We supply teaching kits to a large school-supply chain whose contract is renewed every year, and it wants a small solar car that pupils build themselves.
Please design the complete kit, a four-wheel car that runs on sunlight alone.

1. Volume is 200,000 kits a year.
2. The electrical supply is rated 1 V and 0.08 W in full sun. There is no battery.
3. In full sun the car starts unaided on a smooth, level floor and reaches at least 0.3 m/s. It need only run straight.
4. The built car fits within 90 mm length, 80 mm width and 65 mm height, wiring included. It weighs no more than 30 g.
5. Pupils from age ten build it with one small cross-head screwdriver and bare hands. They do no soldering and use no liquid glue.
6. Extra pieces from our range must fit the chassis. They use 2 mm thread-forming screws at 5 mm pitch, and the range's rolling parts fit 2 mm shafts.
7. As a class experiment, pupils can set at least three wheelbases with the same screwdriver.
8. The car survives a 15 N sideways knock on a tyre, and a 50 N thumb press on the middle of the solar panel during building.
9. It is used outdoors in dry sun and stored indoors. Toy-safety rules on sharp edges and points (EN 71-1) apply.
10. The wheels should look like a road car's.
11. Bought items must be common types with more than one source, since we re-let supply each year.
12. Our own shops and regular suppliers cover plastic moulding and extrusion, die casting, sheet metal, turned and wire parts, machining, printing, die cutting, rubber, electronics assembly, plating and packing, besides catalogue hardware.

The designer's answer:

**What 0.08 W can move**

At 25 g the car weighs 0.245 N. Axle friction at the tread is about 0.3 × 0.245 N × 1 mm / 15 mm = 0.005 N. Rolling drag on a smooth floor is roughly as much again, so the drive must beat about 0.01 N.

The panel gives 80 mA at 1 V. A small K30 brushed motor stalls at 0.15 mN·m on that current and runs free at 4,500 rpm. Fixed straight to a 30 mm wheel it would pull 0.15 / 15 = 0.01 N, no more than the drag, so the car needs a reduction.

A belt is quiet and forgives poor alignment. But 0.5 N in each strand puts 1 N on the motor's bearing, and 0.2 × 1 N × 0.5 mm = 0.1 mN·m is two thirds of the stall torque. A single spur stage has no preload and wins.

With 8 and 38 teeth the ratio is 4.75. At 90% efficiency the axle gets 0.15 × 4.75 × 0.9 = 0.64 mN·m, or 0.043 N at the tread, four times the drag. Free speed is 4,500 / 4.75 = 947 rpm, or 1.5 m/s.

**A flat deck with movable axles**

Bearings moulded into the chassis would save pieces, but they would fix the wheelbase and their cross holes would need slides in the mould. I use a flat plate with a hole grid and four separate brackets below it. The front pair moves in 5 mm steps. Its axle has to come out first, as it overlaps the screw heads by 0.4 mm.

The panel lies flat. Tilted at 45° it would gain in low sun, but only when the car faces the sun, and its raised edge would stand 21 mm higher.

The plate is 60 × 40 × 2.5 mm. The normal wheelbase is 50 mm, so the 30 mm wheels make the car 80 mm long. The gear runs beside the plate, which makes the rear track wider: 72.7 mm overall against 68.7 mm at the front.

**Keeping two small gears in mesh**

The axle lies 3.5 mm below the plate and the motor's axis 3 mm above it. With the plate's 2.5 mm that makes 9 mm of height. The motor sits 7.5 mm ahead of the axle, so the centres are √(9² + 7.5²) = 11.7 mm apart.

Module 0.5 teeth would normally run at 11.5 mm. I make them long and slim, with tips at 5.2 and 20.2 mm, so that they work from 11.5 to 11.9 mm. Screw play and scatter should move the centres by about 0.14 mm either way, an estimate to be tested. Bracket and strap holes are 2.1 mm for 2 mm screws, because those screws set the mesh.

The gear's tip radius of 10.1 mm leaves 4.9 mm above the floor. A much larger gear would drag on rough ground. The pinion is 5 mm long against a 1.5 mm gear face, which allows for axle float and some creep of the motor.

**Holding a flat-sided motor**

The motor lies on one flat under a sprung strap of 0.2 mm hard stainless 301. The saddle is formed 0.15 mm lower than the 6 mm can, so the screws load it as they pull the feet down. One foot has round holes and locates; the other has 2.5 mm slots that take up forming scatter. A rigid moulded clamp would need a close fit to the can to do the same. Only friction holds the motor along its shaft; if it slides in tests, the plate needs a stop.

**Axles, and parts pushed on by hand**

Both axles are 2 mm nickel-plated C45 wire, 62.5 mm long at the front and 66.5 mm at the rear, where the gear takes 4 mm. A 15 N knock at the 15 mm tyre radius bends the axle with 225 N·mm. Divided by the section's 0.785 mm³ that is 287 MPa, which drawn C45 carries, as it yields at 500 MPa or more.

Wheels, HDPE collars and gear grip on six small crush ribs, 1.9 mm across, so bore scatter doesn't split a hub. Each wheel has a blind seat 6.9 mm deep. When both wheels bottom on the axle, 0.7 mm of end float is left without any measuring. The hubs stand behind the collars, so a knock can't slide a collar along.

**Processes at 200,000 kits**

Plate, wheels, collars, gear and pinion are injection moulded. All of them draw in one line without slides. The wheel parts round the middle of its tread, and its grooves open both ways from there.

Brackets (0.6 mm DC01, nickel-plated) and strap come from progressive dies and are tumbled free of burrs, the brackets before plating. Axles are cut from wire. The panel's foam pad is die cut.

**Bought parts and the loose leads**

Motor, panel, 2 × 3 mm thread-forming screws and the strap's washers are bought. The panel's two silicon strips are in series for 1 V. Their area is 2 × 27 × 10.3 = 556 mm², which receives about 0.56 W in full sun, so 0.08 W asks for 14% efficiency.

The two leads are soldered at the factory, so pupils fit panel and motor while these are tied together. That needs slack, and the slack stands up as a loop 58 mm above the floor.

**Building order**

1. Screw the brackets under the plate.
2. Start a collar on the front axle. Push on a wheel, which drives it ahead until the wheel bottoms. The rear axle comes from the factory with collar, gear and wheel on one end.
3. Pass the axles through the brackets, then add the other collars and wheels.
4. Lay in the motor, its pinion already pressed on at the factory, fit the strap with a washer under each screw, and tighten its round-hole foot first. Check that the wheels turn easily.
5. Stick down pad and panel, and bend the leads clear of the wheels.

The screwed parts come apart again. The tape is good for one use, and threads in ABS wear with repeated building.

**Check against the brief**

- **Volume:** not shown yet. The chosen processes suit it and are all on the brief's list, but mould cavities for 800,000 wheels a year have to be worked out.
- **Supply, 1 V and 0.08 W:** met by the panel's rating.
- **Start and 0.3 m/s:** to be tested. Pull is four times the estimated drag, but hard PP tyres may slip on a polished floor. The flat panel loses power in low sun.
- **Size:** met, 80 × 72.7 × 58 mm with the leads, within 90 × 80 × 65 mm.
- **Mass:** met, 25 g of the 30 g allowed.
- **Built by pupils:** to be tested. Estimated push forces are 15 N for a collar, 27 N for the gear and 40 N for a wheel. A push on the wheel beside the gear would move all three, about 82 N. That is heavy for a ten-year-old. The factory presses these three on, as it does the pinion, which leaves 15 + 40 = 55 N as the largest push. One PH0 screwdriver drives all twelve screws.
- **Range parts:** the 2 mm shaft is met. The 5 mm pitch is met along the car and across all eight rows, except where the four windows take holes away. The plate is 40 mm wide for this. At 37.5 mm the two outer rows would sit 3.75 mm from their neighbours to keep 2.5 mm of edge.
- **Three wheelbases:** to be tested. The holes give 50, 45 and 40 mm, but a front wheel and its collar must be pulled off by hand to free the bracket screws, at an estimated 40 N for the wheel.
- **15 N knock:** met by axle and bracket, open for the screws. The axle holds, and a knock low on the tyre puts (15 × 3.2 + 5.4 × 1.3) / 0.57 = 97 MPa in the 0.6 mm bracket. DC01 can yield from 140 MPa, which a 0.5 mm bracket would just pass, at 142 MPa. Each bracket screw is pulled with (15 × 3.5 + 5.4 × 5.5) / 2.3 / 2 = 18 N, which its thread in ABS must be tested to hold.
- **50 N press:** to be tested, once the plate is changed. The rear axle carries 11 N, which gives 11 × 37.5 = 412 N·mm at a hole column. Over 17.3 mm³ that averages 24 MPa, and the middle rib takes more than its share. ABS yields near 40 MPa. If the 5.5 mm bar ahead of the long windows carries the front axle's 39 N alone, it sees 19.5 × 13.2 / 3.96 = 65 MPa at a hole. These windows must start 5 mm further back, for 35 MPa, and the middle rib's share has to be worked out.
- **Dry sun:** nickel suits dry use. ABS fades and grows brittle under long exposure, so this is to be tested.
- **Edges and points:** to be tested. All screws are at most 3 mm long, the strap's with a 0.3 mm washer, so that no tip stands out. At 4 mm and without washers, bracket screw tips would stand 0.9 mm above the plate, and strap screw tips 1.3 mm below it. The hold of the short screws in ABS has to be tested. Brackets and strap are tumbled free of burrs, and the strap's 0.2 mm edges have then to be tested for sharpness.
- **Wheel looks:** spokes and tread are there; to be tested with pupils.
- **Several sources:** common motor, screw and shaft sizes are used. Second sources are to be tested with samples. For the panel, a second maker of this size has still to be found.

design.py (build123d, millimetres) builds the pieces and their assembly, and ends with product, the parts list, where each made piece names the folder of its shop programs. Its other words: bodies: what moves as one, the first standing still; joins: how the copies of a body hold; joints: a tree, each at 0 in the pose drawn; flexible: thin and springy; couples: gears, screws, belts and cables; rolls: how it runs on the floor; cables: drawn only; order: each copy with the way it comes from, and how far; show: about six seconds of the product at work; along: threaded on before the wire is fixed; yearly: how many are made in a year; spec: the ratings, loads, sizes and flows of such a product; drives: what moves each axis; tolerances: datums, sizes and fits that matter, by piece.

FILE: design.py
"""Solar four-wheel micro car kit: a panel feeds a motor, whose pinion turns the rear axle. The front is at -x."""
from math import acos, atan2, cos, degrees, hypot, pi, radians, sin, tan

from build123d import *


DRAFT = 1
ON_FLOOR = (Align.CENTER, Align.CENTER, Align.MIN)
HANGING = (Align.CENTER, Align.CENTER, Align.MAX)

# Chassis plate
PLATE_L, PLATE_W, PLATE_T = 60, 40, 2.5
PLATE_CORNER_R, PLATE_EDGE_R = 1, 0.3
GRID, GRID_COLUMNS, GRID_MARGIN = 5, 12, 2.5
GRID_HOLE_D = 1.7
EDGE_ROW_Y = PLATE_W / 2 - GRID_MARGIN
GRID_ROWS = (GRID / 2, 1.5 * GRID, 2.5 * GRID, EDGE_ROW_Y)
WINDOWS = ((-10, 9.4, 29, 8.3), (20, 7.5, 9, 5))  # long and short: x, y, length, width; one of each to a side
WINDOW_R = 0.3

# Axles: the 2 mm model shaft, on which wheels, collars and gear are pushed
AXLE_D, AXLE_L, AXLE_CHAMFER = 2, 62.5, 0.3
AXLE_X = 25
AXLE_L_BAND = 0.3  # the length sets the end float
PUSH_BORE_D, PUSH_GRIP_D = 2.05, 1.9  # the bore clears the shaft, and its crush ribs grip it
CRUSH_RIBS, CRUSH_SHARE = 6, 0.25  # they take so little of the bore's round that a hand can push the piece on
GRIP_BAND = [-0.045, 0.045]  # under and over, across the ribs
BORE_LEAD = 0.3
END_FLOAT = 0.7  # left when both wheels are home on the axle's ends, with the collars against their hubs
COLLAR_D, COLLAR_L, COLLAR_EDGE_R = 5, 3, 0.2

# Axle bracket
BRACKET_T, BRACKET_BEND_R, BRACKET_CORNER_R = 0.6, 0.5, 0.5
BRACKET_W = 9.5
BRACKET_TOE, BRACKET_HEEL = 2.3, 3.5  # from the screws to the foot's free edge, and to the leg's outer face
BRACKET_DROP, BRACKET_TIP_R = 9.7, 3.2
BRACKET_SHOULDER = 1.5  # the leg keeps its full width this far down
AXLE_DROP = 3.5
SPARE_HOLE_DROP = 6.7
BEARING_HOLE_D, BEARING_BAND, BEARING_POSITION = 2.15, [-0.05, 0.05], 0.2

# Thread-forming screws, 2 x 3, cross recess PH0: they hold in the plate, and their tips don't stand out of it
SCREW_D, SCREW_L, SCREW_PITCH, SCREW_TIP = 2, 3, 0.6, 0.4
SCREW_HOLE_D = 2.1  # close, as the screws locate the brackets and the strap, and with them the mesh
SCREW_CUP_D, SCREW_CUP_DEPTH = 0.9, 0.25  # the hollow that rolling leaves in the tip
SCREW_HEAD_D, SCREW_HEAD_H, SCREW_HEAD_R = 3.8, 1.4, 0.6
SCREW_FLANGE_D, SCREW_FLANGE_T = 4.8, 0.5
WASHER_D, WASHER_HOLE_D, WASHER_T = 4.5, 2.2, 0.3  # under the strap's screws, whose tips then end flush with the plate
RECESS_SPAN, RECESS_W, RECESS_DEPTH = 2.5, 0.6, 1.1

# Wheel: depths count from the spoke face
WHEEL_D, WHEEL_W = 30, 8.5
WHEEL_PARTING = 4.8
TREAD_BLOCKS, TREAD_DEPTH, TREAD_ROW_W, TREAD_GROOVE_W = 70, 0.3, 1.8, 0.6
TREAD_FLARE = 0.3  # a groove is wider at its mouth
TREAD_CROWN = 0.05  # each row falls by this, away from the middle
SHOULDER_DEPTH, SIDEWALL_DEPTH, SIDEWALL_R = 1.3, 0.8, 12.5
SIPE_R, SIPE_KNEE_R, SIPE_SLANT, SIPE_W = 13, 14.2, 1.5, 0.45  # the shoulder grooves run on down the sidewall, slanted
BEAD_R, BEAD_DEPTH, BEAD_SLOPE = 12.2, 0.5, 0.1
RING_R, RING_INNER_R = 11.5, 10.8
DRUM_R, DRUM_FLOOR_R, DRUM_CORNER_R = 13.5, 13.3, 0.4
SPOKES, SPOKE_DEPTH = 5, 1.8
LOOP_OUTLINE = ((3.2, 1.3), (6.4, 3.1), (10.6, 4.8))  # half of a spoke loop: heel, waist, tip
LOOP_HEEL_R = 0.8
EYE_OUTLINE = ((4.7, 1), (6.8, 2), (9, 2.7))  # half of the heart-shaped eye in a loop
EYE_HEEL, EYE_LOBE, EYE_TOP, EYE_PIP = (4.2, 0), (10, 2.35), (10.45, 0.6), (10, 0)
CENTRE_R, CENTRE_DEPTH = 4, 1.1
CAP_D, CAP_H, CAP_DISH_D, CAP_DISH_DEPTH = 3.2, 0.3, 2.1, 0.4
DISC_R, DISC_T = 6.9, 0.8
HUB_D, HUB_END, HUB_VENT_D = 5.5, 10, 1
HUB_BORE_D, HUB_GRIP_L = 2.04, 4.5  # the whole bore bears a knock on the tyre, and only its far end is ribbed
RIBS, RIB_T = 6, 0.9
RIB_CREST = ((2.2, 6.8), (8.5, 3.5), (13.8, 5.2))  # a hollow arc from within the hub to within the rim: radius, depth
EJECTOR_PADS, EJECTOR_D, EJECTOR_R, EJECTOR_H = 3, 3, 4.7, 0.2

# Spur stage, module 0.5, 8 : 38. The teeth are long and slim, so that they mesh at centres from 11.5 to 11.9.
MODULE, PRESSURE_ANGLE = 0.5, 20
DEDENDUM, TOOTH_THINNING, ROOT_ROUND, UNDERCUT = 0.8, 0.08, 0.25, 0.05
GEAR_TEETH, GEAR_D, GEAR_W = 38, 20.2, 1.5
GEAR_L, GEAR_HUB_D, GEAR_HUB_R = 4, 5, 0.3
GEAR_GRIP_L = 1.5  # the ribs are this short to keep the push low when the factory presses the gear on
PINION_TEETH, PINION_D, PINION_L, PINION_SHIFT = 8, 5.2, 5, 0.3
PINION_BORE_D, PINION_GRIP_D, PINION_LEAD = 1.05, 0.9, 0.2
RATIO = GEAR_TEETH / PINION_TEETH

# Motor, K30 size: depths count back from the can's face
MOTOR_D, MOTOR_FLATS, CAN_L = 8, 6, 18.5
CAN_WALL = 0.3
CAN_CORNER_R, CAN_EDGE_R = 0.8, 0.5
BOSS_D, BOSS_H = 3.4, 0.4
FACE_HOLE_D, FACE_HOLE_R, FACE_HOLE_ANGLE = 0.9, 2.6, 20
LANCE_X, LANCE_L, LANCE_W, LANCE_DEPTH = 1.8, 2.6, 0.3, 0.15
LANCES = (2, 14.8)  # the stops pressed in at both ends of the magnets: depths of their middles
CAP_KEY_W, CAP_KEY_L = 0.8, 0.7
END_CAP_T = 0.7
END_CAP_PLUG, END_CAP_WALL, END_CAP_FLOOR = 2.4, 0.4, 1.2
MOTOR_SHAFT_D, MOTOR_SHAFT_OUT, MOTOR_SHAFT_CHAMFER = 1, 7, 0.15
BUSH_D, BUSH_L, BUSH_PLAY = 2.4, 1.4, 0.04
MAGNET_FROM, MAGNET_L, MAGNET_BORE_D, MAGNET_W = 3.4, 11, 5.1, 4.2
CORE_D, CORE_FROM, CORE_L, CORE_HUB_D = 4.8, 3.9, 10, 1.8
POLES, POLE_W, SHOE_T, SLOT_W = 3, 0.8, 0.35, 0.6
COIL_W, COIL_FROM_R, COIL_TO_R, COIL_END = 1.9, 0.95, 1.8, 0.7
COMMUTATOR_D, COMMUTATOR_FROM, COMMUTATOR_L, COMMUTATOR_GAP = 1.6, 14.8, 2.6, 0.15
THRUST_D, THRUST_T, ROTOR_FLOAT = 2, 0.3, 0.1
BRUSH_T, BRUSH_W, BRUSH_AT = 0.1, 0.7, 16.8
TAG_X, TAG_W, TAG_T, TAG_OUT = 2.3, 0.9, 0.25, 2.1
SOLDER_D = 1.3

# Motor strap: a spring whose saddle follows the can, and centres it by its shoulders
STRAP_L, STRAP_W, STRAP_T, STRAP_CORNER_R = 25, 10, 0.2, 2.3
STRAP_FOOT_R, STRAP_FLANK_R, STRAP_TOP_R = 0.8, MOTOR_D / 2, CAN_CORNER_R  # inside radii of the three bends of a side
STRAP_FLANK_ANGLE = 38
STRAP_SQUEEZE, STRAP_FORM_BAND = 0.15, 0.06  # the saddle is formed lower than the can, and springs as the screws draw the feet down
STRAP_SLOT_L = 2.5  # one foot has round holes and locates, the slots of the other take up the scatter of forming
STRAP_SCREW_X, STRAP_SPARE_X, STRAP_SPARE_D = 2 * GRID, 1.5 * GRID, 2

# Solar panel and its pad
PANEL_L, PANEL_W, PANEL_T, PANEL_CORNER_R = 30, 25, 2.5, 0.6
BACKING_T, DOME_SHOULDER = 0.8, 3.5
CELL_L, CELL_W, CELL_GAP = 27, 10.3, 0.4  # two, side by side
CELL_T, FINGER_T = 0.3, 0.1
FINGERS, FINGER_PITCH, FINGER_W = 7, 1.5, 0.15
BUS_W, BUS_STAGGER, BUS_MARGIN = 1, 0.5, 0.2
LAND_W, LAND_T, LAND_Y = 3, 0.05, 10.5  # the two copper lands on the back
JOINT_X, JOINT_D, JOINT_H, JOINT_R = 11, 2.6, 1.2, 0.9  # solder joints
PAD_W, PAD_T, PAD_CORNER_R = 10.5, 1.5, 0.5
PAD_L = 24  # it ends short of the leads
LEAD_D = 1.3

# Places
AXLE_Z = WHEEL_D / 2
PLATE_Z = AXLE_Z + AXLE_DROP
DECK_Z = PLATE_Z + PLATE_T
COLLAR_Y = EDGE_ROW_Y + BRACKET_HEEL + END_FLOAT / 2
HUB_Y = COLLAR_Y + COLLAR_L
HUB_SEAT_L = AXLE_L / 2 - HUB_Y  # the axle's end stops on the floor of the seat
DRIVE_AXLE_L = AXLE_L + GEAR_L
WHEEL_Y = HUB_Y + HUB_END  # spoke faces
GEAR_WHEEL_Y = -WHEEL_Y - GEAR_L
WHEEL_TURNS = (97, 93, 77, 90)  # each wheel is pushed on as it comes
MOTOR_X, MOTOR_Y, MOTOR_Z = 3.5 * GRID, -20, DECK_Z + MOTOR_FLATS / 2
PINION_Y = MOTOR_Y - MOTOR_SHAFT_OUT + PINION_L  # pressed on until the flat ram meets the shaft's end
STRAP_Y = -2 * GRID
PANEL_X, PANEL_Z = -14, DECK_Z + PAD_T
CELL_Y = (CELL_W + CELL_GAP) / 2
MESH_ANGLE = degrees(atan2(MOTOR_Z - AXLE_Z, MOTOR_X - AXLE_X))


def polar(r, angle):
    return r * cos(radians(angle)), r * sin(radians(angle))


def grid_holes():
    """The plate's grid, less the places that fall in a window."""
    places = [((i - (GRID_COLUMNS - 1) / 2) * GRID, side * y) for i in range(GRID_COLUMNS) for y in GRID_ROWS for side in (1, -1)]
    return [(x, y) for x, y in places if not any(abs(x - wx) < length / 2 and abs(abs(y) - wy) < width / 2 for wx, wy, length, width in WINDOWS)]


def make_plate():
    with BuildPart() as plate:
        with BuildSketch():
            RectangleRounded(PLATE_L, PLATE_W, PLATE_CORNER_R)
        extrude(amount=PLATE_T, taper=DRAFT)
        fillet(plate.edges().group_by(Axis.Z)[-1], PLATE_EDGE_R)
        with BuildSketch():
            for x, y, length, width in WINDOWS:
                with Locations((x, y), (x, -y)):
                    RectangleRounded(length, width, WINDOW_R)
        extrude(amount=PLATE_T, taper=DRAFT, mode=Mode.SUBTRACT)
        with Locations(*grid_holes()):
            Hole(GRID_HOLE_D / 2)
    return plate.part


def leg_outline():
    """Half of the bracket's leg as (across, down): the shoulder, and where its slanted edge runs into the round tip."""
    across, down = BRACKET_W / 2, BRACKET_DROP - BRACKET_TIP_R - BRACKET_SHOULDER
    angle = degrees(atan2(down, across) - acos(BRACKET_TIP_R / hypot(across, down)))
    x, up = polar(BRACKET_TIP_R, angle)
    return (across, BRACKET_SHOULDER), (x, BRACKET_DROP - BRACKET_TIP_R - up)


def make_bracket():
    """Origin between the screws, on the face that lies against the plate; the leg hangs at +y."""
    (shoulder_x, shoulder), (tip_x, tip) = leg_outline()
    inside = BRACKET_HEEL - BRACKET_T
    with BuildPart() as bracket:
        with BuildSketch(Plane.YZ) as section:
            Polygon((-BRACKET_TOE, 0), (-BRACKET_TOE, -BRACKET_T), (inside, -BRACKET_T), (inside, -BRACKET_DROP), (BRACKET_HEEL, -BRACKET_DROP), (BRACKET_HEEL, 0), align=None)
            fillet(section.vertices().sort_by_distance((inside, -BRACKET_T, 0))[0], BRACKET_BEND_R)
            fillet(section.vertices().sort_by_distance((BRACKET_HEEL, 0, 0))[0], BRACKET_BEND_R + BRACKET_T)
        extrude(amount=BRACKET_W / 2, both=True)
        fillet(bracket.edges().filter_by(Axis.Z).group_by(Axis.Y)[0], BRACKET_CORNER_R)
        with BuildSketch(Plane.XZ):
            with BuildLine():
                Polyline((tip_x, -tip), (shoulder_x, -shoulder), (shoulder_x, 0), (-shoulder_x, 0), (-shoulder_x, -shoulder), (-tip_x, -tip))
                ThreePointArc((-tip_x, -tip), (0, -BRACKET_DROP), (tip_x, -tip))
            make_face()
            with Locations((0, -AXLE_DROP), (0, -SPARE_HOLE_DROP)):
                Circle(BEARING_HOLE_D / 2, mode=Mode.SUBTRACT)
        extrude(amount=BRACKET_W, both=True, mode=Mode.INTERSECT)
        with GridLocations(GRID, 0, 2, 1):
            Hole(SCREW_HOLE_D / 2, 2 * BRACKET_T)
    return bracket.part


def strap_saddle():
    """Corners of the strap's inside from the foot to the top, before the bends are rounded: (x, z)."""
    x, top = MOTOR_D / 2, MOTOR_FLATS - STRAP_SQUEEZE
    knee = top - MOTOR_FLATS / 2 + STRAP_FLANK_R * tan(radians(STRAP_FLANK_ANGLE / 2))
    return (x, 0), (x, knee), (x - (top - knee) * tan(radians(STRAP_FLANK_ANGLE)), top)


def strap_screws():
    return [(side * STRAP_SCREW_X, y) for side in (1, -1) for y in (GRID / 2, -GRID / 2)]


def strap_holes():
    """(x, y, width, length along x): two for screws and a spare one in each foot."""
    screws = [(x, y, SCREW_HOLE_D, SCREW_HOLE_D if x > 0 else STRAP_SLOT_L) for x, y in strap_screws()]
    return screws + [(side * STRAP_SPARE_X, 0, STRAP_SPARE_D, STRAP_SPARE_D) for side in (1, -1)]


def make_strap():
    """Origin on the plate, under the motor's axis."""
    foot, knee, top = strap_saddle()
    inner = [(STRAP_L / 2, 0), foot, knee, top, (0, top[1])]
    outer = [(STRAP_L / 2, STRAP_T), (foot[0] + STRAP_T, STRAP_T), (knee[0] + STRAP_T, knee[1] + STRAP_T * tan(radians(STRAP_FLANK_ANGLE / 2))),
             (top[0] + STRAP_T * tan(radians(45 - STRAP_FLANK_ANGLE / 2)), top[1] + STRAP_T), (0, top[1] + STRAP_T)]
    radii = (STRAP_FOOT_R + STRAP_T, STRAP_FLANK_R, STRAP_TOP_R, STRAP_FOOT_R, STRAP_FLANK_R + STRAP_T, STRAP_TOP_R + STRAP_T)
    with BuildPart() as strap:
        with BuildSketch(Plane.XZ) as section:
            Polygon(*outer, *inner[::-1], align=None)
            for corner, radius in zip(inner[1:4] + outer[1:4], radii):
                fillet(section.vertices().sort_by_distance((*corner, 0))[0], radius)
        extrude(amount=STRAP_W / 2, both=True)
        fillet(strap.edges().filter_by(Axis.Z).group_by(Axis.X)[-1], STRAP_CORNER_R)
        mirror(about=Plane.YZ)
        with BuildSketch():
            for x, y, width, length in strap_holes():
                with Locations((x, y)):
                    if length > width:
                        SlotOverall(length, width)
                    else:
                        Circle(width / 2)
        extrude(amount=STRAP_T, mode=Mode.SUBTRACT)
    return strap.part


def model_shaft(length):
    with BuildPart() as axle:
        Cylinder(AXLE_D / 2, length)
        chamfer(axle.edges().filter_by(GeomType.CIRCLE), AXLE_CHAMFER)
    return axle.part


def make_axle():
    return model_shaft(AXLE_L)


def make_drive_axle():
    return model_shaft(DRIVE_AXLE_L)


def ribbed_section(bore_d, grip_d):
    """A push-on bore with a moulded straight knurl: its ribs crush, and so take up the moulding's scatter without splitting the hub."""
    groove_w = grip_d * sin(pi * (1 - CRUSH_SHARE) / CRUSH_RIBS)
    with BuildSketch() as section:
        with PolarLocations(bore_d / 2, CRUSH_RIBS):
            Rectangle(bore_d / 2, groove_w)
        Circle(grip_d / 2)
        Circle(bore_d / 2, mode=Mode.INTERSECT)
    return section.sketch


def push_bore(bore_d, grip_d, length, lead):
    """A ribbed bore along z with a lead-in at both mouths."""
    section, r = ribbed_section(bore_d, grip_d), grip_d / 2
    with BuildPart() as bore:
        extrude(section, length, dir=(0, 0, 1))
        with BuildSketch(Plane.XZ):
            Polygon((0, 0), (r + lead, 0), (0, r + lead), align=None)
            Polygon((0, length), (0, length - r - lead), (r + lead, length), align=None)
        revolve(axis=Axis.Z)
    return bore.part


def guide_bore(bore_d, mouth, ribs_from):
    """The plain part of a bore for the axle: from a lead-in at z = mouth up to a ramp onto the ribs."""
    r = bore_d / 2
    with BuildPart() as guide:
        with BuildSketch(Plane.XZ):
            Polygon((0, mouth), (r + BORE_LEAD, mouth), (r, mouth + BORE_LEAD), (r, ribs_from), (0, ribs_from + r), align=None)
        revolve(axis=Axis.Z)
    return guide.part


def make_collar():
    bore = push_bore(PUSH_BORE_D, PUSH_GRIP_D, COLLAR_L, BORE_LEAD)
    with BuildPart() as collar:
        with BuildSketch():
            Circle(COLLAR_D / 2)
        extrude(amount=COLLAR_L, taper=DRAFT)
        fillet(collar.edges().sort_by(Axis.Z)[-1], COLLAR_EDGE_R)
        add(bore, mode=Mode.SUBTRACT)
    return collar.part


def spur_outline(teeth, outside_d, shift=0):
    """Involute teeth with round roots, the first on +x; under the base circle the flanks are undercut, to clear the tips of the mate."""
    pressure = radians(PRESSURE_ANGLE)
    pitch_r = MODULE * teeth / 2
    base_r, root_r, tip_r = pitch_r * cos(pressure), pitch_r + MODULE * shift - DEDENDUM, outside_d / 2
    thickness = MODULE * (pi / 2 + 2 * shift * tan(pressure)) - TOOTH_THINNING

    def half_angle(r):
        roll = acos(min(base_r / r, 1))
        return degrees(thickness / 2 / pitch_r + tan(pressure) - pressure - tan(roll) + roll)

    fillet_r = root_r + ROOT_ROUND
    start_r = max(base_r, fillet_r)
    neck = half_angle(start_r) - (degrees(UNDERCUT / fillet_r) if fillet_r < start_r else 0)
    radii = [start_r + (tip_r - start_r) * (k / 5) ** 1.5 for k in range(6)]
    with BuildSketch() as outline:
        with BuildLine():
            for tooth in range(teeth):
                at, step = tooth * 360 / teeth, 360 / teeth
                for side in (-1, 1):
                    Spline([polar(r, at + side * half_angle(r)) for r in radii])
                    if fillet_r < start_r:
                        Line(polar(fillet_r, at + side * neck), polar(start_r, at + side * half_angle(start_r)))
                CenterArc((0, 0), tip_r, at - half_angle(tip_r), 2 * half_angle(tip_r))
                ThreePointArc(polar(fillet_r, at + neck), polar(root_r, at + step / 2), polar(fillet_r, at + step - neck))
        make_face()
    return outline.sketch


def make_gear():
    """The flat face lies on z = 0, the hub points to -z."""
    teeth, bore = spur_outline(GEAR_TEETH, GEAR_D), push_bore(PUSH_BORE_D, PUSH_GRIP_D, GEAR_L, BORE_LEAD)
    relief = guide_bore(PUSH_BORE_D, -GEAR_L, -BORE_LEAD - GEAR_GRIP_L)
    with BuildPart() as gear:
        extrude(teeth, GEAR_W, dir=(0, 0, -1))
        with BuildSketch(Plane.XY.offset(-GEAR_W)):
            Circle(GEAR_HUB_D / 2)
        extrude(amount=GEAR_W - GEAR_L, taper=DRAFT)
        fillet(gear.edges(Select.LAST).filter_by(GeomType.CIRCLE).filter_by(lambda e: e.radius < GEAR_HUB_D), GEAR_HUB_R)
        with Locations((0, 0, -GEAR_L)):
            add(bore, mode=Mode.SUBTRACT)
        add(relief, mode=Mode.SUBTRACT)
    return gear.part


def make_pinion():
    teeth, bore = spur_outline(PINION_TEETH, PINION_D, PINION_SHIFT), push_bore(PINION_BORE_D, PINION_GRIP_D, PINION_L, PINION_LEAD)
    with BuildPart() as pinion:
        extrude(teeth, PINION_L, dir=(0, 0, 1))
        add(bore, mode=Mode.SUBTRACT)
    return pinion.part


def tyre_blank(relief=0):
    """The tyre, turned solid: two high rows beside the parting and a lower one to each side, so that it draws both ways.
    With relief, the surface on which the grooves bottom."""
    high = WHEEL_D / 2 - relief
    low = high - TREAD_DEPTH - TREAD_CROWN
    outer_row, inner_row = TREAD_ROW_W - WHEEL_PARTING, -TREAD_ROW_W - WHEEL_PARTING
    with BuildPart() as tyre:
        with BuildSketch(Plane.XZ):
            with BuildLine():
                Polyline((low - TREAD_CROWN, -SHOULDER_DEPTH - relief), (low, outer_row), (high - TREAD_CROWN, outer_row), (high, -WHEEL_PARTING),
                         (high - TREAD_CROWN, inner_row), (low, inner_row), (low - TREAD_CROWN - (TREAD_DEPTH - relief) / 2, -WHEEL_W), (0, -WHEEL_W),
                         (0, -SIDEWALL_DEPTH - relief / 2), (SIDEWALL_R, -SIDEWALL_DEPTH - relief / 2))
                TangentArc((SIDEWALL_R, -SIDEWALL_DEPTH - relief / 2), (low - TREAD_CROWN, -SHOULDER_DEPTH - relief), tangent=(1, 0))
            make_face()
        revolve(axis=Axis.Z)
    return tyre.part


def tread_grooves():
    """One groove of each of the four staggered rows. They widen away from the parting; that of the outer row turns down the sidewall."""
    half_step, floor = 180 / TREAD_BLOCKS, tyre_blank(TREAD_DEPTH)
    root, rim = WHEEL_D / 2 - 3 * TREAD_DEPTH, WHEEL_D / 2 + TREAD_DEPTH
    straight = ((root, 0, TREAD_GROOVE_W - TREAD_FLARE), (rim, 0, TREAD_GROOVE_W + TREAD_FLARE / 2))  # along a groove: x, y, width
    slanted = ((*polar(SIPE_R, SIPE_SLANT), SIPE_W), (SIPE_KNEE_R, 0, SIPE_W), (rim, 0, TREAD_GROOVE_W + TREAD_FLARE))
    row_edges = (0, WHEEL_PARTING - TREAD_ROW_W, WHEEL_PARTING, WHEEL_PARTING + TREAD_ROW_W, WHEEL_W)
    grooves = []
    for row, path in enumerate((slanted, straight, straight, straight)):
        near, far = sorted(row_edges[row:row + 2], key=lambda depth: abs(depth - WHEEL_PARTING))
        with BuildPart() as groove:
            for depth in (near, far):
                draft = abs(depth - near) * tan(radians(DRAFT))
                sides = [[(x - draft * (x < SIPE_KNEE_R), y + side * (w / 2 + draft)) for x, y, w in path] for side in (-1, 1)]
                with BuildSketch(Plane.XY.offset(-depth)):
                    Polygon(*sides[0], *sides[1][::-1], align=None, rotation=row % 2 * half_step)
            loft(ruled=True)
            add(floor, mode=Mode.SUBTRACT)
        grooves.append(groove.part)
    return grooves


def spoke_sketches():
    """The star between the five spoke loops, and the eyes in them."""
    def other(point):
        return point[0], -point[1]

    with BuildSketch() as loop:
        with BuildLine():
            ThreePointArc(*LOOP_OUTLINE)
            Line(LOOP_OUTLINE[-1], (BEAD_R, 0))
            Line(LOOP_OUTLINE[0], other(LOOP_OUTLINE[0]))
            ThreePointArc(*map(other, LOOP_OUTLINE))
            Line(other(LOOP_OUTLINE[-1]), (BEAD_R, 0))
        make_face()
        fillet(loop.vertices().group_by(Axis.X)[0], LOOP_HEEL_R)
    with BuildSketch() as star:
        Circle(RING_INNER_R)
        with PolarLocations(0, SPOKES):
            add(loop.sketch, mode=Mode.SUBTRACT)
    with BuildSketch() as eye:
        with BuildLine():
            ThreePointArc(*EYE_OUTLINE)
            ThreePointArc(EYE_OUTLINE[-1], EYE_LOBE, EYE_TOP)
            ThreePointArc(EYE_TOP, EYE_PIP, other(EYE_TOP))
            ThreePointArc(*map(other, (EYE_OUTLINE[-1], EYE_LOBE, EYE_TOP)))
            ThreePointArc(*map(other, EYE_OUTLINE))
            ThreePointArc(EYE_OUTLINE[0], EYE_HEEL, other(EYE_OUTLINE[0]))
        make_face()
    with BuildSketch() as eyes:
        with PolarLocations(0, SPOKES):
            add(eye.sketch)
    return star.sketch, eyes.sketch


def wheel_ribs():
    """The ribs behind the spokes: high at the hub, hollow in the middle, and rising again to the rim."""
    crest = [(r, -depth) for r, depth in RIB_CREST]
    (from_r, deepest), _, (to_r, _) = crest
    with BuildPart() as ribs:
        with BuildSketch(Plane.XY.offset(-SPOKE_DEPTH)):
            with PolarLocations((from_r + to_r) / 2, RIBS):
                Rectangle(to_r - from_r + RIB_T, RIB_T)
        extrude(amount=SPOKE_DEPTH + deepest, taper=DRAFT)
        with BuildSketch(Plane.XZ):
            with BuildLine():
                ThreePointArc(*crest)
                Polyline(crest[-1], (to_r, 0), (from_r, 0), crest[0])
            make_face()
        revolve(axis=Axis.Z, mode=Mode.INTERSECT)
    return ribs.part


def wheel_seat():
    """The blind seat of the axle. Its floor has the shape of the axle's chamfered end, and a vent."""
    floor, r, end_r = HUB_SEAT_L - HUB_END, HUB_BORE_D / 2, AXLE_D / 2 - AXLE_CHAMFER
    section, guide = ribbed_section(HUB_BORE_D, PUSH_GRIP_D), guide_bore(HUB_BORE_D, -HUB_END, floor - HUB_GRIP_L)
    with BuildPart() as seat:
        extrude(section, HUB_END, dir=(0, 0, -1))
        with BuildSketch(Plane.XZ):
            Polygon((0, floor), (end_r, floor), (end_r + r, floor - r), (end_r + r, -HUB_END), (0, -HUB_END), align=None)
        revolve(axis=Axis.Z, mode=Mode.INTERSECT)
        add(guide)
        Cylinder(HUB_VENT_D / 2, HUB_END, align=HANGING)
    return seat.part


def make_wheel():
    """The spoke face lies on z = 0, the drum opens toward -z."""
    tyre, grooves = tyre_blank(), tread_grooves()
    star, eyes = spoke_sketches()
    ribs, seat = wheel_ribs(), wheel_seat()
    back = Plane.XY.offset(-SPOKE_DEPTH)
    with BuildPart() as wheel:
        # Tyre, rim bead and spoke face
        add(tyre)
        with BuildSketch(Plane.XZ):
            Polygon((0, 0), (0, -SIDEWALL_DEPTH), (BEAD_R + BEAD_SLOPE, -SIDEWALL_DEPTH), (BEAD_R, -BEAD_DEPTH), (RING_R + BEAD_SLOPE, -BEAD_DEPTH), (RING_R, 0), align=None)
        revolve(axis=Axis.Z)
        # Hollow drum, and the ten openings
        with BuildSketch(Plane.XZ) as hollow:
            Polygon((0, -SPOKE_DEPTH), (0, -WHEEL_W), (DRUM_R, -WHEEL_W), (DRUM_FLOOR_R, -SPOKE_DEPTH), align=None)
            fillet(hollow.vertices().sort_by_distance((DRUM_FLOOR_R, -SPOKE_DEPTH, 0))[0], DRUM_CORNER_R)
        revolve(axis=Axis.Z, mode=Mode.SUBTRACT)
        extrude(star, -SPOKE_DEPTH, taper=DRAFT, mode=Mode.SUBTRACT)
        # Sunken centre with its cap ring
        for radius, high in ((CENTRE_R, 0), (CAP_D / 2, CAP_H)):
            with BuildSketch(back):
                Circle(radius)
            extrude(amount=SPOKE_DEPTH - CENTRE_DEPTH + high, taper=DRAFT)
        with BuildSketch(Plane.XY.offset(CAP_H - CENTRE_DEPTH)):
            Circle(CAP_DISH_D / 2)
        extrude(amount=-CAP_DISH_DEPTH, taper=DRAFT, mode=Mode.SUBTRACT)
        extrude(eyes, -SPOKE_DEPTH, taper=DRAFT, mode=Mode.SUBTRACT)
        # Disc, ejector pads, hub and ribs behind the spokes
        with Locations(back):
            Cone(DISC_R - DISC_T / 2, DISC_R, DISC_T, align=HANGING)
        with Locations(back.offset(-DISC_T)), PolarLocations(EJECTOR_R, EJECTOR_PADS, 180 / RIBS):
            Cylinder(EJECTOR_D / 2, EJECTOR_H, align=HANGING)
        with BuildSketch(back):
            Circle(HUB_D / 2)
        extrude(amount=SPOKE_DEPTH - HUB_END, taper=DRAFT)
        add(ribs)
        add(seat, mode=Mode.SUBTRACT)
        # Tread
        with PolarLocations(0, TREAD_BLOCKS):
            add(grooves, mode=Mode.SUBTRACT)
    return wheel.part


def cross_head_screw(flanged):
    """Origin under the head; the shank points to -z."""
    top = SCREW_HEAD_H
    with BuildPart() as screw:
        Cylinder(SCREW_D / 2, SCREW_L, align=HANGING)
        chamfer(screw.edges().sort_by(Axis.Z)[0], SCREW_TIP)
        with Locations((0, 0, -SCREW_L)):
            Cone(SCREW_CUP_D / 2, 0, SCREW_CUP_DEPTH, align=ON_FLOOR, mode=Mode.SUBTRACT)
        Cylinder(SCREW_HEAD_D / 2, top, align=ON_FLOOR)
        fillet(screw.edges().sort_by(Axis.Z)[-1], SCREW_HEAD_R)
        if flanged:
            Cylinder(SCREW_FLANGE_D / 2, SCREW_FLANGE_T, align=ON_FLOOR)
            fillet(screw.edges().filter_by(GeomType.CIRCLE).group_by(SortBy.RADIUS)[-1].sort_by(Axis.Z)[-1], SCREW_FLANGE_T / 2)
        for plane in (Plane.XZ, Plane.YZ):
            with BuildSketch(plane):
                Polygon((RECESS_SPAN / 2, top), (-RECESS_SPAN / 2, top), (-RECESS_W, top - RECESS_DEPTH), (RECESS_W, top - RECESS_DEPTH), align=None)
            extrude(amount=RECESS_W / 2, both=True, mode=Mode.SUBTRACT)
        with Locations((0, 0, top)):
            Cone(RECESS_W / 2, RECESS_SPAN / 3, RECESS_DEPTH, align=HANGING, mode=Mode.SUBTRACT)
    return screw.part


def make_bracket_screw():
    return cross_head_screw(flanged=False)


def make_strap_screw():
    return cross_head_screw(flanged=True)


def make_strap_washer():
    """Origin on the face that lies on the strap."""
    with BuildPart() as washer:
        Cylinder(WASHER_D / 2, WASHER_T, align=ON_FLOOR)
        Hole(WASHER_HOLE_D / 2)
    return washer.part


def can_section(inset, depth):
    """The motor's flat-sided outline, drawn in by inset, at a depth behind its face."""
    with BuildSketch(Plane.XY.offset(-depth)) as section:
        Circle(MOTOR_D / 2 - inset)
        Rectangle(2 * MOTOR_D, MOTOR_FLATS - 2 * inset, mode=Mode.INTERSECT)
        fillet(section.vertices().filter_by(lambda v: abs(v.Y) > 1), max(CAN_CORNER_R - inset, CAN_WALL))
    return section.sketch


def cap_keys():
    """Four keys of the end cap, which lie in notches of the can's rim."""
    with BuildPart() as keys:
        with Locations((0, 0, -CAN_L)):
            Box(CAP_KEY_W, 2 * MOTOR_D, CAP_KEY_L, align=ON_FLOOR)
            Box(2 * MOTOR_D, CAP_KEY_W, CAP_KEY_L, align=ON_FLOOR)
    return keys.part


def make_motor_can():
    """The motor's pieces share an origin: the middle of the can's face, with the shaft along +z."""
    outside, inside, keys = can_section(0, 0), can_section(CAN_WALL, CAN_WALL), cap_keys()
    with BuildPart() as can:
        extrude(outside, -CAN_L)
        fillet(can.edges().group_by(Axis.Z)[-1], CAN_EDGE_R)
        Cylinder(BOSS_D / 2, BOSS_H, align=ON_FLOOR)
        fillet(can.edges().sort_by(Axis.Z)[-1], CAN_WALL)
        extrude(inside, -CAN_L, mode=Mode.SUBTRACT)
        Hole(BUSH_D / 2, BUSH_L)
        with PolarLocations(FACE_HOLE_R, 2, FACE_HOLE_ANGLE):
            Hole(FACE_HOLE_D / 2, 2 * CAN_WALL)
        for depth in LANCES:
            with Locations((0, 0, -depth)), GridLocations(2 * LANCE_X, MOTOR_FLATS, 2, 2):
                Box(LANCE_W, 2 * LANCE_DEPTH, LANCE_L, mode=Mode.SUBTRACT)
        add(keys, mode=Mode.SUBTRACT)
    return can.part


def make_motor_tag():
    """A solder tag with its leaf brush, which lies on top of the commutator."""
    back, leaf_y = CAN_L + END_CAP_T, COMMUTATOR_D / 2
    with BuildPart() as tag:
        with Locations((TAG_X, 0, BRUSH_W / 2 - BRUSH_AT)):
            Box(TAG_T, 2 * (leaf_y + BRUSH_T), BRUSH_W, align=HANGING)
            Box(TAG_T, TAG_W, back + TAG_OUT - BRUSH_AT + BRUSH_W / 2, align=HANGING)
        with Locations((TAG_X, leaf_y, -BRUSH_AT)):
            Box(TAG_X + leaf_y, BRUSH_T, BRUSH_W, align=(Align.MAX, Align.MIN, Align.CENTER))
        with Locations((TAG_X, 0, SOLDER_D / 2 - back - TAG_OUT)):
            Sphere(SOLDER_D / 2)
    return tag.part


def make_motor_cap():
    flange, plug, keys = can_section(0, CAN_L - CAP_KEY_L), can_section(CAN_WALL, CAN_L), cap_keys()
    back, room = can_section(0, CAN_L), can_section(CAN_WALL + END_CAP_WALL, CAN_L + END_CAP_T - END_CAP_FLOOR)
    with BuildPart() as cap:
        extrude(flange, -CAP_KEY_L)
        add(keys, mode=Mode.INTERSECT)
        extrude(back, -END_CAP_T)
        fillet(cap.edges().group_by(Axis.Z)[0], CAN_WALL)
        extrude(plug, END_CAP_PLUG)
        extrude(room, END_CAP_PLUG, mode=Mode.SUBTRACT)
        with Locations((0, 0, -CAN_L - END_CAP_T)):
            Cylinder(BOSS_D / 2, BOSS_H * 2, align=HANGING)
            with GridLocations(2 * TAG_X, 0, 2, 1):
                Box(TAG_T, TAG_W, END_CAP_FLOOR, align=ON_FLOOR, mode=Mode.SUBTRACT)
        with Locations((0, 0, END_CAP_FLOOR - CAN_L - END_CAP_T)):
            Cylinder(BUSH_D / 2, BUSH_L, align=HANGING, mode=Mode.SUBTRACT)
    return cap.part


def make_motor_bush():
    """A sintered sleeve bearing: one in the can's boss, one in the end cap."""
    with BuildPart() as bush:
        Cylinder(BUSH_D / 2, BUSH_L, align=HANGING)
        Hole((MOTOR_SHAFT_D + BUSH_PLAY) / 2)
    return bush.part


def make_motor_magnet():
    room = can_section(CAN_WALL, MAGNET_FROM)
    with BuildPart() as magnet:
        extrude(room, -MAGNET_L)
        Box(MOTOR_D, MAGNET_W, CAN_L, align=(Align.MIN, Align.CENTER, Align.MAX), mode=Mode.INTERSECT)
        Hole(MAGNET_BORE_D / 2, CAN_L)
    return magnet.part


def make_motor_shaft():
    tail = CAN_L + END_CAP_T - END_CAP_FLOOR + BUSH_L - ROTOR_FLOAT
    with BuildPart() as shaft:
        with Locations((0, 0, -tail)):
            Cylinder(MOTOR_SHAFT_D / 2, tail + MOTOR_SHAFT_OUT, align=ON_FLOOR)
        chamfer(shaft.edges().filter_by(GeomType.CIRCLE), MOTOR_SHAFT_CHAMFER)
        with Locations((0, 0, BOSS_H - BUSH_L - ROTOR_FLOAT)):
            Cylinder(THRUST_D / 2, THRUST_T, align=HANGING)  # thrust washer
    return shaft.part


def make_motor_core():
    """The rotor's stack of three-pole laminations."""
    with BuildPart() as core:
        with BuildSketch(Plane.XY.offset(-CORE_FROM)):
            Circle(CORE_D / 2)
            Circle(CORE_D / 2 - SHOE_T, mode=Mode.SUBTRACT)
            with PolarLocations(CORE_D / 2, POLES, 180 / POLES):
                Rectangle(CORE_D / 2, SLOT_W, mode=Mode.SUBTRACT)
            with PolarLocations(0, POLES):
                Rectangle((CORE_D - SHOE_T) / 2, POLE_W, align=(Align.MIN, Align.CENTER))
            Circle(CORE_HUB_D / 2)
            Circle(MOTOR_SHAFT_D / 2, mode=Mode.SUBTRACT)
        extrude(amount=-CORE_L)
    return core.part


def make_motor_coil():
    """The winding of the pole on +x."""
    with BuildPart() as coil:
        with BuildSketch(Plane.YZ.offset(COIL_FROM_R)):
            with Locations((0, -CORE_FROM - CORE_L / 2)):
                RectangleRounded(COIL_W, CORE_L + 2 * COIL_END, COIL_END)
                Rectangle(POLE_W, CORE_L, mode=Mode.SUBTRACT)
        extrude(amount=COIL_TO_R - COIL_FROM_R)
    return coil.part


def make_motor_commutator():
    with BuildPart() as commutator:
        with Locations((0, 0, -COMMUTATOR_FROM)):
            Cylinder(COMMUTATOR_D / 2, COMMUTATOR_L, align=HANGING)
            Hole(MOTOR_SHAFT_D / 2, COMMUTATOR_L)
            with PolarLocations(COMMUTATOR_D / 2, POLES):
                Box(2 * COMMUTATOR_GAP, COMMUTATOR_GAP, COMMUTATOR_L, align=HANGING, mode=Mode.SUBTRACT)
    return commutator.part


def panel_dome(sunk=0):
    """The glass-fibre board and its poured epoxy, which falls away to all four edges."""
    top, edge = PANEL_T - sunk, BACKING_T - sunk
    with BuildPart() as dome:
        with BuildSketch():
            RectangleRounded(PANEL_L, PANEL_W, PANEL_CORNER_R)
        extrude(amount=top)
        for plane, half in ((Plane.XZ, PANEL_L / 2), (Plane.YZ, PANEL_W / 2)):
            with BuildSketch(plane):
                with BuildLine():
                    TangentArc((half - DOME_SHOULDER, top), (half, edge), tangent=(1, 0))
                    Polyline((half, edge), (half, top), (half - DOME_SHOULDER, top))
                make_face()
                mirror(about=Plane.YZ)
            extrude(amount=PANEL_L, both=True, mode=Mode.SUBTRACT)
    return dome.part


def panel_inlay(outline, depth):
    # What lies under the clear epoxy is drawn in its face
    dome, floor = panel_dome(), panel_dome(depth)
    with BuildPart() as inlay:
        extrude(outline, PANEL_T, dir=(0, 0, 1))
        add(dome, mode=Mode.INTERSECT)
        add(floor, mode=Mode.SUBTRACT)
    return inlay.part


def cell_outline():
    with BuildSketch() as cells:
        with GridLocations(0, 2 * CELL_Y, 1, 2):
            Rectangle(CELL_L, CELL_W)
    return cells.sketch


def make_panel_body():
    """The panel's pieces share an origin: the middle of its back."""
    dome, cells = panel_dome(), panel_inlay(cell_outline(), CELL_T)
    with BuildPart() as body:
        add(dome)
        add(cells, mode=Mode.SUBTRACT)
        with GridLocations(0, 2 * LAND_Y, 1, 2):
            Box(CELL_L, LAND_W, LAND_T, align=ON_FLOOR, mode=Mode.SUBTRACT)
    return body.part


def make_panel_grid():
    """The collector lines of each cell, and the ribbon across its front end; the two ribbons are staggered."""
    start = (Align.MIN, Align.CENTER)
    with BuildSketch() as grid:
        for y, inset in ((-CELL_Y, BUS_MARGIN), (CELL_Y, BUS_MARGIN + BUS_STAGGER)):
            with Locations((inset - CELL_L / 2, y)):
                Rectangle(BUS_W, CELL_W - 2 * BUS_MARGIN, align=start)
                with GridLocations(0, FINGER_PITCH, 1, FINGERS):
                    Rectangle(CELL_L - inset - BUS_W, FINGER_W, align=start)
    return panel_inlay(grid.sketch, FINGER_T)


def make_panel_cells():
    # The two strips of silicon are in series; their links to each other and to the lands are left out
    silicon, grid = panel_inlay(cell_outline(), CELL_T), make_panel_grid()
    with BuildPart() as cells:
        add(silicon)
        add(grid, mode=Mode.SUBTRACT)
    return cells.part


def make_panel_lands():
    """The plus and the minus land on the panel's back, each with the solder joint of its lead."""
    with BuildPart() as lands:
        with GridLocations(0, 2 * LAND_Y, 1, 2):
            Box(CELL_L, LAND_W, LAND_T, align=ON_FLOOR)
            with Locations((JOINT_X, 0)):
                Cylinder(JOINT_D / 2, JOINT_H, align=HANGING)
        fillet(lands.edges().group_by(Axis.Z)[0], JOINT_R)
    return lands.part


def make_pad():
    with BuildPart() as pad:
        with BuildSketch():
            RectangleRounded(PAD_L, PAD_W, PAD_CORNER_R)
        extrude(amount=PAD_T)
    return pad.part


def across(x, y, z, turn=0, side=-1):
    """The place of a piece whose z points out of the car on that side."""
    return Location((x, y, z), (-90 * side, 0, turn))

if __name__ == "__main__":
    bracket, bracket_screw, strap_screw, strap_washer = make_bracket(), make_bracket_screw(), make_strap_screw(), make_strap_washer()
    collar, wheel = make_collar(), make_wheel()
    bush, magnet, tag, coil = make_motor_bush(), make_motor_magnet(), make_motor_tag(), make_motor_coil()
    corners = [(x, side) for x in (-AXLE_X, AXLE_X) for side in (-1, 1)]
    motor, panel = across(MOTOR_X, MOTOR_Y, MOTOR_Z), Location((PANEL_X, 0, PANEL_Z))
    assembly = Compound(children=[
        Location((0, 0, PLATE_Z)) * make_plate(),  # Chassis plate-1
        *[Location((x, side * EDGE_ROW_Y, PLATE_Z), (0, 0, 90 - 90 * side)) * bracket for x, side in corners],  # Axle bracket
        *[Location((x + dx, side * EDGE_ROW_Y, PLATE_Z - BRACKET_T), (180, 0, 0)) * bracket_screw for x, side in corners for dx in (-GRID / 2, GRID / 2)],  # Bracket screw
        across(-AXLE_X, 0, AXLE_Z) * make_axle(),  # Axle-1
        across(AXLE_X, -GEAR_L / 2, AXLE_Z) * make_drive_axle(),  # Drive axle-1
        *[across(x, side * COLLAR_Y, AXLE_Z, side=side) * collar for x, side in corners],  # Collar
        across(AXLE_X, -HUB_Y, AXLE_Z, -MESH_ANGLE, side=1) * make_gear(),  # Axle gear-1
        *[across(x, y, AXLE_Z, turn, side) * wheel for (x, side), y, turn in zip(corners, (-WHEEL_Y, WHEEL_Y, GEAR_WHEEL_Y, WHEEL_Y), WHEEL_TURNS)],  # Wheel
        motor * make_motor_can(),  # Motor can-1
        motor * make_motor_cap(),  # Motor end cap-1
        *[motor * Location((0, 0, z)) * bush for z in (BOSS_H, END_CAP_FLOOR - CAN_L - END_CAP_T)],  # Motor bush
        *[motor * Rotation(0, 0, turn) * magnet for turn in (0, 180)],  # Motor magnet
        *[motor * Rotation(0, 0, turn) * tag for turn in (0, 180)],  # Motor terminal
        motor * make_motor_shaft(),  # Motor shaft-1
        motor * make_motor_core(),  # Motor rotor core-1
        *[motor * Rotation(0, 0, k * 360 / POLES) * coil for k in range(POLES)],  # Motor coil
        motor * make_motor_commutator(),  # Motor commutator-1
        across(MOTOR_X, PINION_Y, MOTOR_Z, MESH_ANGLE + 180 / PINION_TEETH) * make_pinion(),  # Pinion-1
        Location((MOTOR_X, STRAP_Y, DECK_Z)) * make_strap(),  # Motor strap-1
        *[Location((MOTOR_X + x, STRAP_Y + y, DECK_Z + STRAP_T)) * strap_washer for x, y in strap_screws()],  # Strap washer
        *[Location((MOTOR_X + x, STRAP_Y + y, DECK_Z + STRAP_T + WASHER_T)) * strap_screw for x, y in strap_screws()],  # Strap screw
        Location((PANEL_X + (PAD_L - PANEL_L) / 2, 0, DECK_Z)) * make_pad(),  # Adhesive pad-1
        panel * make_panel_body(),  # Solar panel-1
        panel * make_panel_lands(),  # Solar panel terminals-1
        panel * make_panel_cells(),  # Solar panel cells-1
        panel * make_panel_grid(),  # Solar panel conductors-1
    ])


def copies(name, *numbers):
    return [f"{name}-{n}" for n in numbers]


MOTOR = "small brushed DC motor K30, 8 x 6 x 19, 1 V 0.06 W, 4500 rpm, stall 0.15 mN m at 80 mA"  # the watts are its input
PANEL = "small solar panel 1 V 0.08 W, 80 mA, 30 x 25 x 2.5, epoxy"  # ratings
MOTOR_RPM, MOTOR_STALL_NM, MESH_EFFICIENCY = 4500, 0.00015, 0.9  # on the panel in full sun
AXLE_STALL_NM = MOTOR_STALL_NM * RATIO * MESH_EFFICIENCY
SCREW_THREAD = [{"male": True, "d": SCREW_D, "pitch": -SCREW_PITCH, "from": [0, 0, 0], "to": [0, 0, -SCREW_L]}]
STATOR = ["Motor can-1", "Motor end cap-1", *copies("Motor bush", 1, 2), *copies("Motor magnet", 1, 2), *copies("Motor terminal", 1, 2)]
ROTOR = ["Motor shaft-1", "Motor rotor core-1", *copies("Motor coil", 1, 2, 3), "Motor commutator-1"]
PANEL_PARTS = ["Solar panel-1", "Solar panel terminals-1", "Solar panel cells-1", "Solar panel conductors-1"]

# The leads run from the joints under the panel, out at the middle of its rear edge, and in a free loop to the motor's tags.
JOINT_AT_X, UNDER_PANEL_Z = PANEL_X + JOINT_X, DECK_Z + PAD_T / 2
TAG_END_Y = MOTOR_Y + CAN_L + END_CAP_T + TAG_OUT - SOLDER_D / 2
RED_LEAD = [((JOINT_AT_X, LAND_Y - 1, UNDER_PANEL_Z), (0, -1, 0)), ((1.2, 3, UNDER_PANEL_Z), (1, -0.2, 0)), ((5.2, 2.6, 27), (0.1, 0, 1)),
            ((6.6, 2.2, 45), (0.25, 0, 1)), ((18.5, 1.8, 57.2), (1, 0, 0)), ((35, 1.2, 39.5), (0, 0, -1)), ((27, 1, 28.3), (-1, 0, -0.4)),
            ((MOTOR_X + TAG_X, TAG_END_Y, MOTOR_Z + SOLDER_D / 2), (-1, 0, -0.9))]
BLACK_LEAD = [((JOINT_AT_X, 1 - LAND_Y, UNDER_PANEL_Z), (0, 1, 0)), ((1.2, 0.2, UNDER_PANEL_Z), (1, 0.3, 0)), ((5.2, 0.7, 28), (0.2, 0, 1)),
              ((9, 0.7, 48), (0.3, 0, 1)), ((18.5, 1.2, 55.3), (1, 0.1, 0)), ((35.2, 2.6, 37.3), (0, 0, -1)), ((27, 2.5, 26.3), (-1, 0, -0.35)),
              ((19.8, 2.3, 24.8), (-1, -0.1, -0.1)), ((MOTOR_X - TAG_X, TAG_END_Y + SOLDER_D / 4, MOTOR_Z + SOLDER_D / 4), (-1, -0.5, -0.1))]

product = {
    "name": "Solar four-wheel toy car kit",
    "yearly": 200000,
    "pieces": {
        "Chassis plate": {"folder": "chassis_plate", "material": "ABS", "finish": "#45b4ec plastic"},
        "Axle bracket": {"folder": "axle_bracket", "material": "steel DC01", "finish": "nickel"},
        "Axle": {"folder": "axle", "material": "steel C45", "finish": "nickel"},
        "Drive axle": {"folder": "drive_axle", "material": "steel C45", "finish": "nickel"},
        "Collar": {"folder": "collar", "material": "HDPE", "finish": "#f2600c plastic"},
        "Axle gear": {"folder": "axle_gear", "material": "acetal (POM)", "finish": "white plastic"},
        "Pinion": {"folder": "pinion", "material": "acetal (POM)", "finish": "white plastic"},
        "Wheel": {"folder": "wheel", "material": "PP", "finish": "black plastic"},
        "Motor strap": {"folder": "motor_strap", "material": "stainless spring steel 301", "finish": "stainless steel", "flexible": True},
        "Adhesive pad": {"folder": "adhesive_pad", "material": "foam", "finish": "#f6f8ff foam"},  # double-sided polyethylene foam tape
        "Bracket screw": {"bought": "thread-forming pan head screw 2 x 3, cross recess", "material": "steel", "finish": "zinc steel", "grams": 0.15, "threads": SCREW_THREAD},
        "Strap screw": {"bought": "thread-forming washer head screw 2 x 3, cross recess", "material": "steel", "finish": "zinc steel", "grams": 0.2, "threads": SCREW_THREAD},
        "Strap washer": {"bought": "flat washer 2.2 x 4.5 x 0.3", "material": "steel", "finish": "zinc steel", "grams": 0.03},
        "Motor can": {"bought": MOTOR, "material": "steel", "finish": "zinc steel", "grams": 1.1},
        "Motor end cap": {"bought": MOTOR, "material": "PA6", "finish": "black plastic", "grams": 0.08},
        "Motor bush": {"bought": MOTOR, "material": "sintered bronze", "finish": "bronze", "grams": 0.04},
        "Motor magnet": {"bought": MOTOR, "material": "ferrite", "finish": "dark grey", "grams": 0.28},
        "Motor terminal": {"bought": MOTOR, "material": "tinned phosphor bronze", "finish": "tinned", "grams": 0.02},
        "Motor shaft": {"bought": MOTOR, "material": "steel", "finish": "steel", "grams": 0.16},
        "Motor rotor core": {"bought": MOTOR, "material": "electrical steel", "finish": "steel", "grams": 0.68},
        "Motor coil": {"bought": MOTOR, "material": "copper", "finish": "copper", "grams": 0.08},
        "Motor commutator": {"bought": MOTOR, "material": "copper", "finish": "copper", "grams": 0.02},
        "Solar panel": {"bought": PANEL, "material": "fibreglass and epoxy", "finish": "#0a0a0a plastic", "grams": 2.1},
        "Solar panel terminals": {"bought": PANEL, "material": "tinned copper", "finish": "tinned", "grams": 0.13},
        "Solar panel cells": {"bought": PANEL, "material": "silicon", "finish": "#1a1c2e plastic", "grams": 0.26},
        "Solar panel conductors": {"bought": PANEL, "material": "tinned copper", "finish": "tinned", "grams": 0.04},
    },
    "bodies": {
        "chassis": ["Chassis plate-1"],
        "front axle": ["Axle-1", *copies("Collar", 1, 2), *copies("Wheel", 1, 2)],
        "rear axle": ["Drive axle-1", *copies("Collar", 3, 4), "Axle gear-1", *copies("Wheel", 3, 4)],
        "rotor": [*ROTOR, "Pinion-1"],
    },
    # The motor has no join: the strap's saddle locates it, and springs it onto the plate.
    "joins": [
        *[[f"{piece}-{n}", "Axle-1" if n < 3 else "Drive axle-1", "press"] for piece in ("Collar", "Wheel") for n in (1, 2, 3, 4)],
        ["Axle gear-1", "Drive axle-1", "press"],
        ["Pinion-1", "Motor shaft-1", "press"],
        ["Adhesive pad-1", "Chassis plate-1", "glue"],  # the tape's own adhesive, on both faces
        ["Solar panel-1", "Adhesive pad-1", "glue"],
        ["Solar panel cells-1", "Solar panel-1", "glue"],  # potted in the epoxy
        ["Solar panel conductors-1", "Solar panel cells-1", "glue"],  # the lines are printed and fired on, and the ribbon is soldered
    ],
    # Each axle also floats endwise between its collars, which a hinge doesn't say
    "joints": [
        {"name": "front axle", "type": "hinge", "on": "chassis", "moves": "front axle", "at": [-AXLE_X, 0, AXLE_Z], "axis": [0, -1, 0]},
        {"name": "rear axle", "type": "hinge", "on": "chassis", "moves": "rear axle", "at": [AXLE_X, 0, AXLE_Z], "axis": [0, -1, 0]},
        {"name": "motor", "type": "hinge", "on": "chassis", "moves": "rotor", "at": [MOTOR_X, MOTOR_Y, MOTOR_Z], "axis": [0, -1, 0]},
    ],
    "couples": [{"follows": "motor", "drive": "rear axle", "ratio": -RATIO, "between": ["Pinion-1", "Axle gear-1"]}],
    # Rated torque and speed are those of the most power: half the stall torque, at half the free speed.
    "drives": [{"joint": "rear axle", "by": ["Motor can-1", "Motor shaft-1"], "rated": AXLE_STALL_NM / 2, "peak": AXLE_STALL_NM,
                "speed": round(MOTOR_RPM / 2 * 6 / RATIO), "brake": False}],
    "rolls": {"along": [-1, 0, 0], "wheels": [["front axle", "Wheel-1", "Wheel-2"], ["rear axle", "Wheel-3", "Wheel-4"]], "driven_by": "rear axle"},
    # One rail: the solar panel, 1 V and 80 mA in full sun, which also limits the stall current.
    # It feeds the motor directly: red lead from the plus land to one tag, black lead from the other tag to the minus land.
    # There is no driver, switch, sensor or stop button: the car stops in the shade.
    "cables": [{"d": LEAD_D, "finish": colour, "through": [["chassis", list(at), list(way)] for at, way in lead]}
               for colour, lead in (("#c81e1e plastic", RED_LEAD), ("black plastic", BLACK_LEAD))],
    # Motor and panel come with their leads soldered on, and are fitted one after the other while so tied together
    "order": [
        {"put": ["Chassis plate-1"]},
        {"put": copies("Axle bracket", 1, 2, 3, 4), "from": [0, 0, -1], "travel": 15},
        {"put": copies("Bracket screw", *range(1, 9)), "from": [0, 0, -1], "travel": 15},
        # Collars and gear are only started on the axle: the wheel pushes them ahead until its seat bottoms, which sets the end float.
        {"group": "front shaft", "steps": [{"put": ["Axle-1"]}, *[{"put": [piece], "from": [0, -1, 0], "travel": 15} for piece in ("Collar-1", "Wheel-1")]]},
        {"put": ["@front shaft"], "from": [0, -1, 0], "travel": 55},
        {"group": "geared shaft", "steps": [{"put": ["Drive axle-1"]}, *[{"put": [piece], "from": [0, -1, 0], "travel": 15} for piece in ("Collar-3", "Axle gear-1", "Wheel-3")]]},
        {"put": ["@geared shaft"], "from": [0, -1, 0], "travel": 55},
        {"put": copies("Collar", 2, 4), "from": [0, 1, 0], "travel": 15},
        {"put": copies("Wheel", 2, 4), "from": [0, 1, 0], "travel": 15},
        {"group": "motor with pinion", "steps": [{"put": STATOR + ROTOR}, {"put": ["Pinion-1"], "from": [0, -1, 0], "travel": 10}]},
        {"put": ["@motor with pinion"], "from": [cos(radians(MESH_ANGLE)), 0, sin(radians(MESH_ANGLE))], "travel": 20},
        {"put": ["Motor strap-1"], "from": [0, 0, 1], "travel": 15},
        {"put": copies("Strap washer", 1, 2, 3, 4), "from": [0, 0, 1], "travel": 15},
        *[{"put": [screw], "from": [0, 0, 1], "travel": 15} for screw in copies("Strap screw", 1, 2, 3, 4)],  # the foot with the round holes goes first
        {"put": ["Adhesive pad-1"], "from": [0, 0, 1], "travel": 15},
        {"put": PANEL_PARTS, "from": [0, 0, 1], "travel": 15},
    ],
    "show": [{"move": {"rear axle": 90}, "seconds": 1.5}, {"move": {"rear axle": 720}, "seconds": 4.5, "steady": True}],
    "tolerances": {
        # The push-on bores are gauged across their ribs, not at the bottom of the grooves.
        **{piece: {"features": [{"at": [*polar(d / 2, 180 / CRUSH_RIBS), z], "d": d, "size": GRIP_BAND}]} for piece, z, d in (
            ("Wheel", HUB_SEAT_L - HUB_END - HUB_GRIP_L / 2, PUSH_GRIP_D), ("Collar", COLLAR_L / 2, PUSH_GRIP_D),
            ("Axle gear", -GEAR_W / 2, PUSH_GRIP_D), ("Pinion", PINION_L / 2, PINION_GRIP_D))},
        "Axle bracket": {"features": [{"at": [0, BRACKET_HEEL - BRACKET_T / 2, -AXLE_DROP], "d": BEARING_HOLE_D, "size": BEARING_BAND, "position": BEARING_POSITION}]},
        **{piece: {"datums": [[0, 0, -length / 2]], "features": [{"at": [0, 0, length / 2], "place": AXLE_L_BAND}]}
           for piece, length in (("Axle", AXLE_L), ("Drive axle", DRIVE_AXLE_L))},
        "Motor strap": {"datums": [[STRAP_SCREW_X, 0, 0]], "features": [{"at": [0, 0, MOTOR_FLATS - STRAP_SQUEEZE], "place": STRAP_FORM_BAND}]},
    },
    "spec": {"grams": 25, "size": [80, 73, 30], "volts": 1, "watts": 0.08, "use": "toy, outdoor",
             "loads": [{"joint": "rear axle", "newton_metres": AXLE_STALL_NM},
                       {"on": "Solar panel-1", "newtons": 50, "way": [0, 0, -1]},  # a thumb presses the panel onto its pad
                       {"on": "Wheel-1", "newtons": 15, "way": [0, 1, 0]}]},  # a knock from the side
}
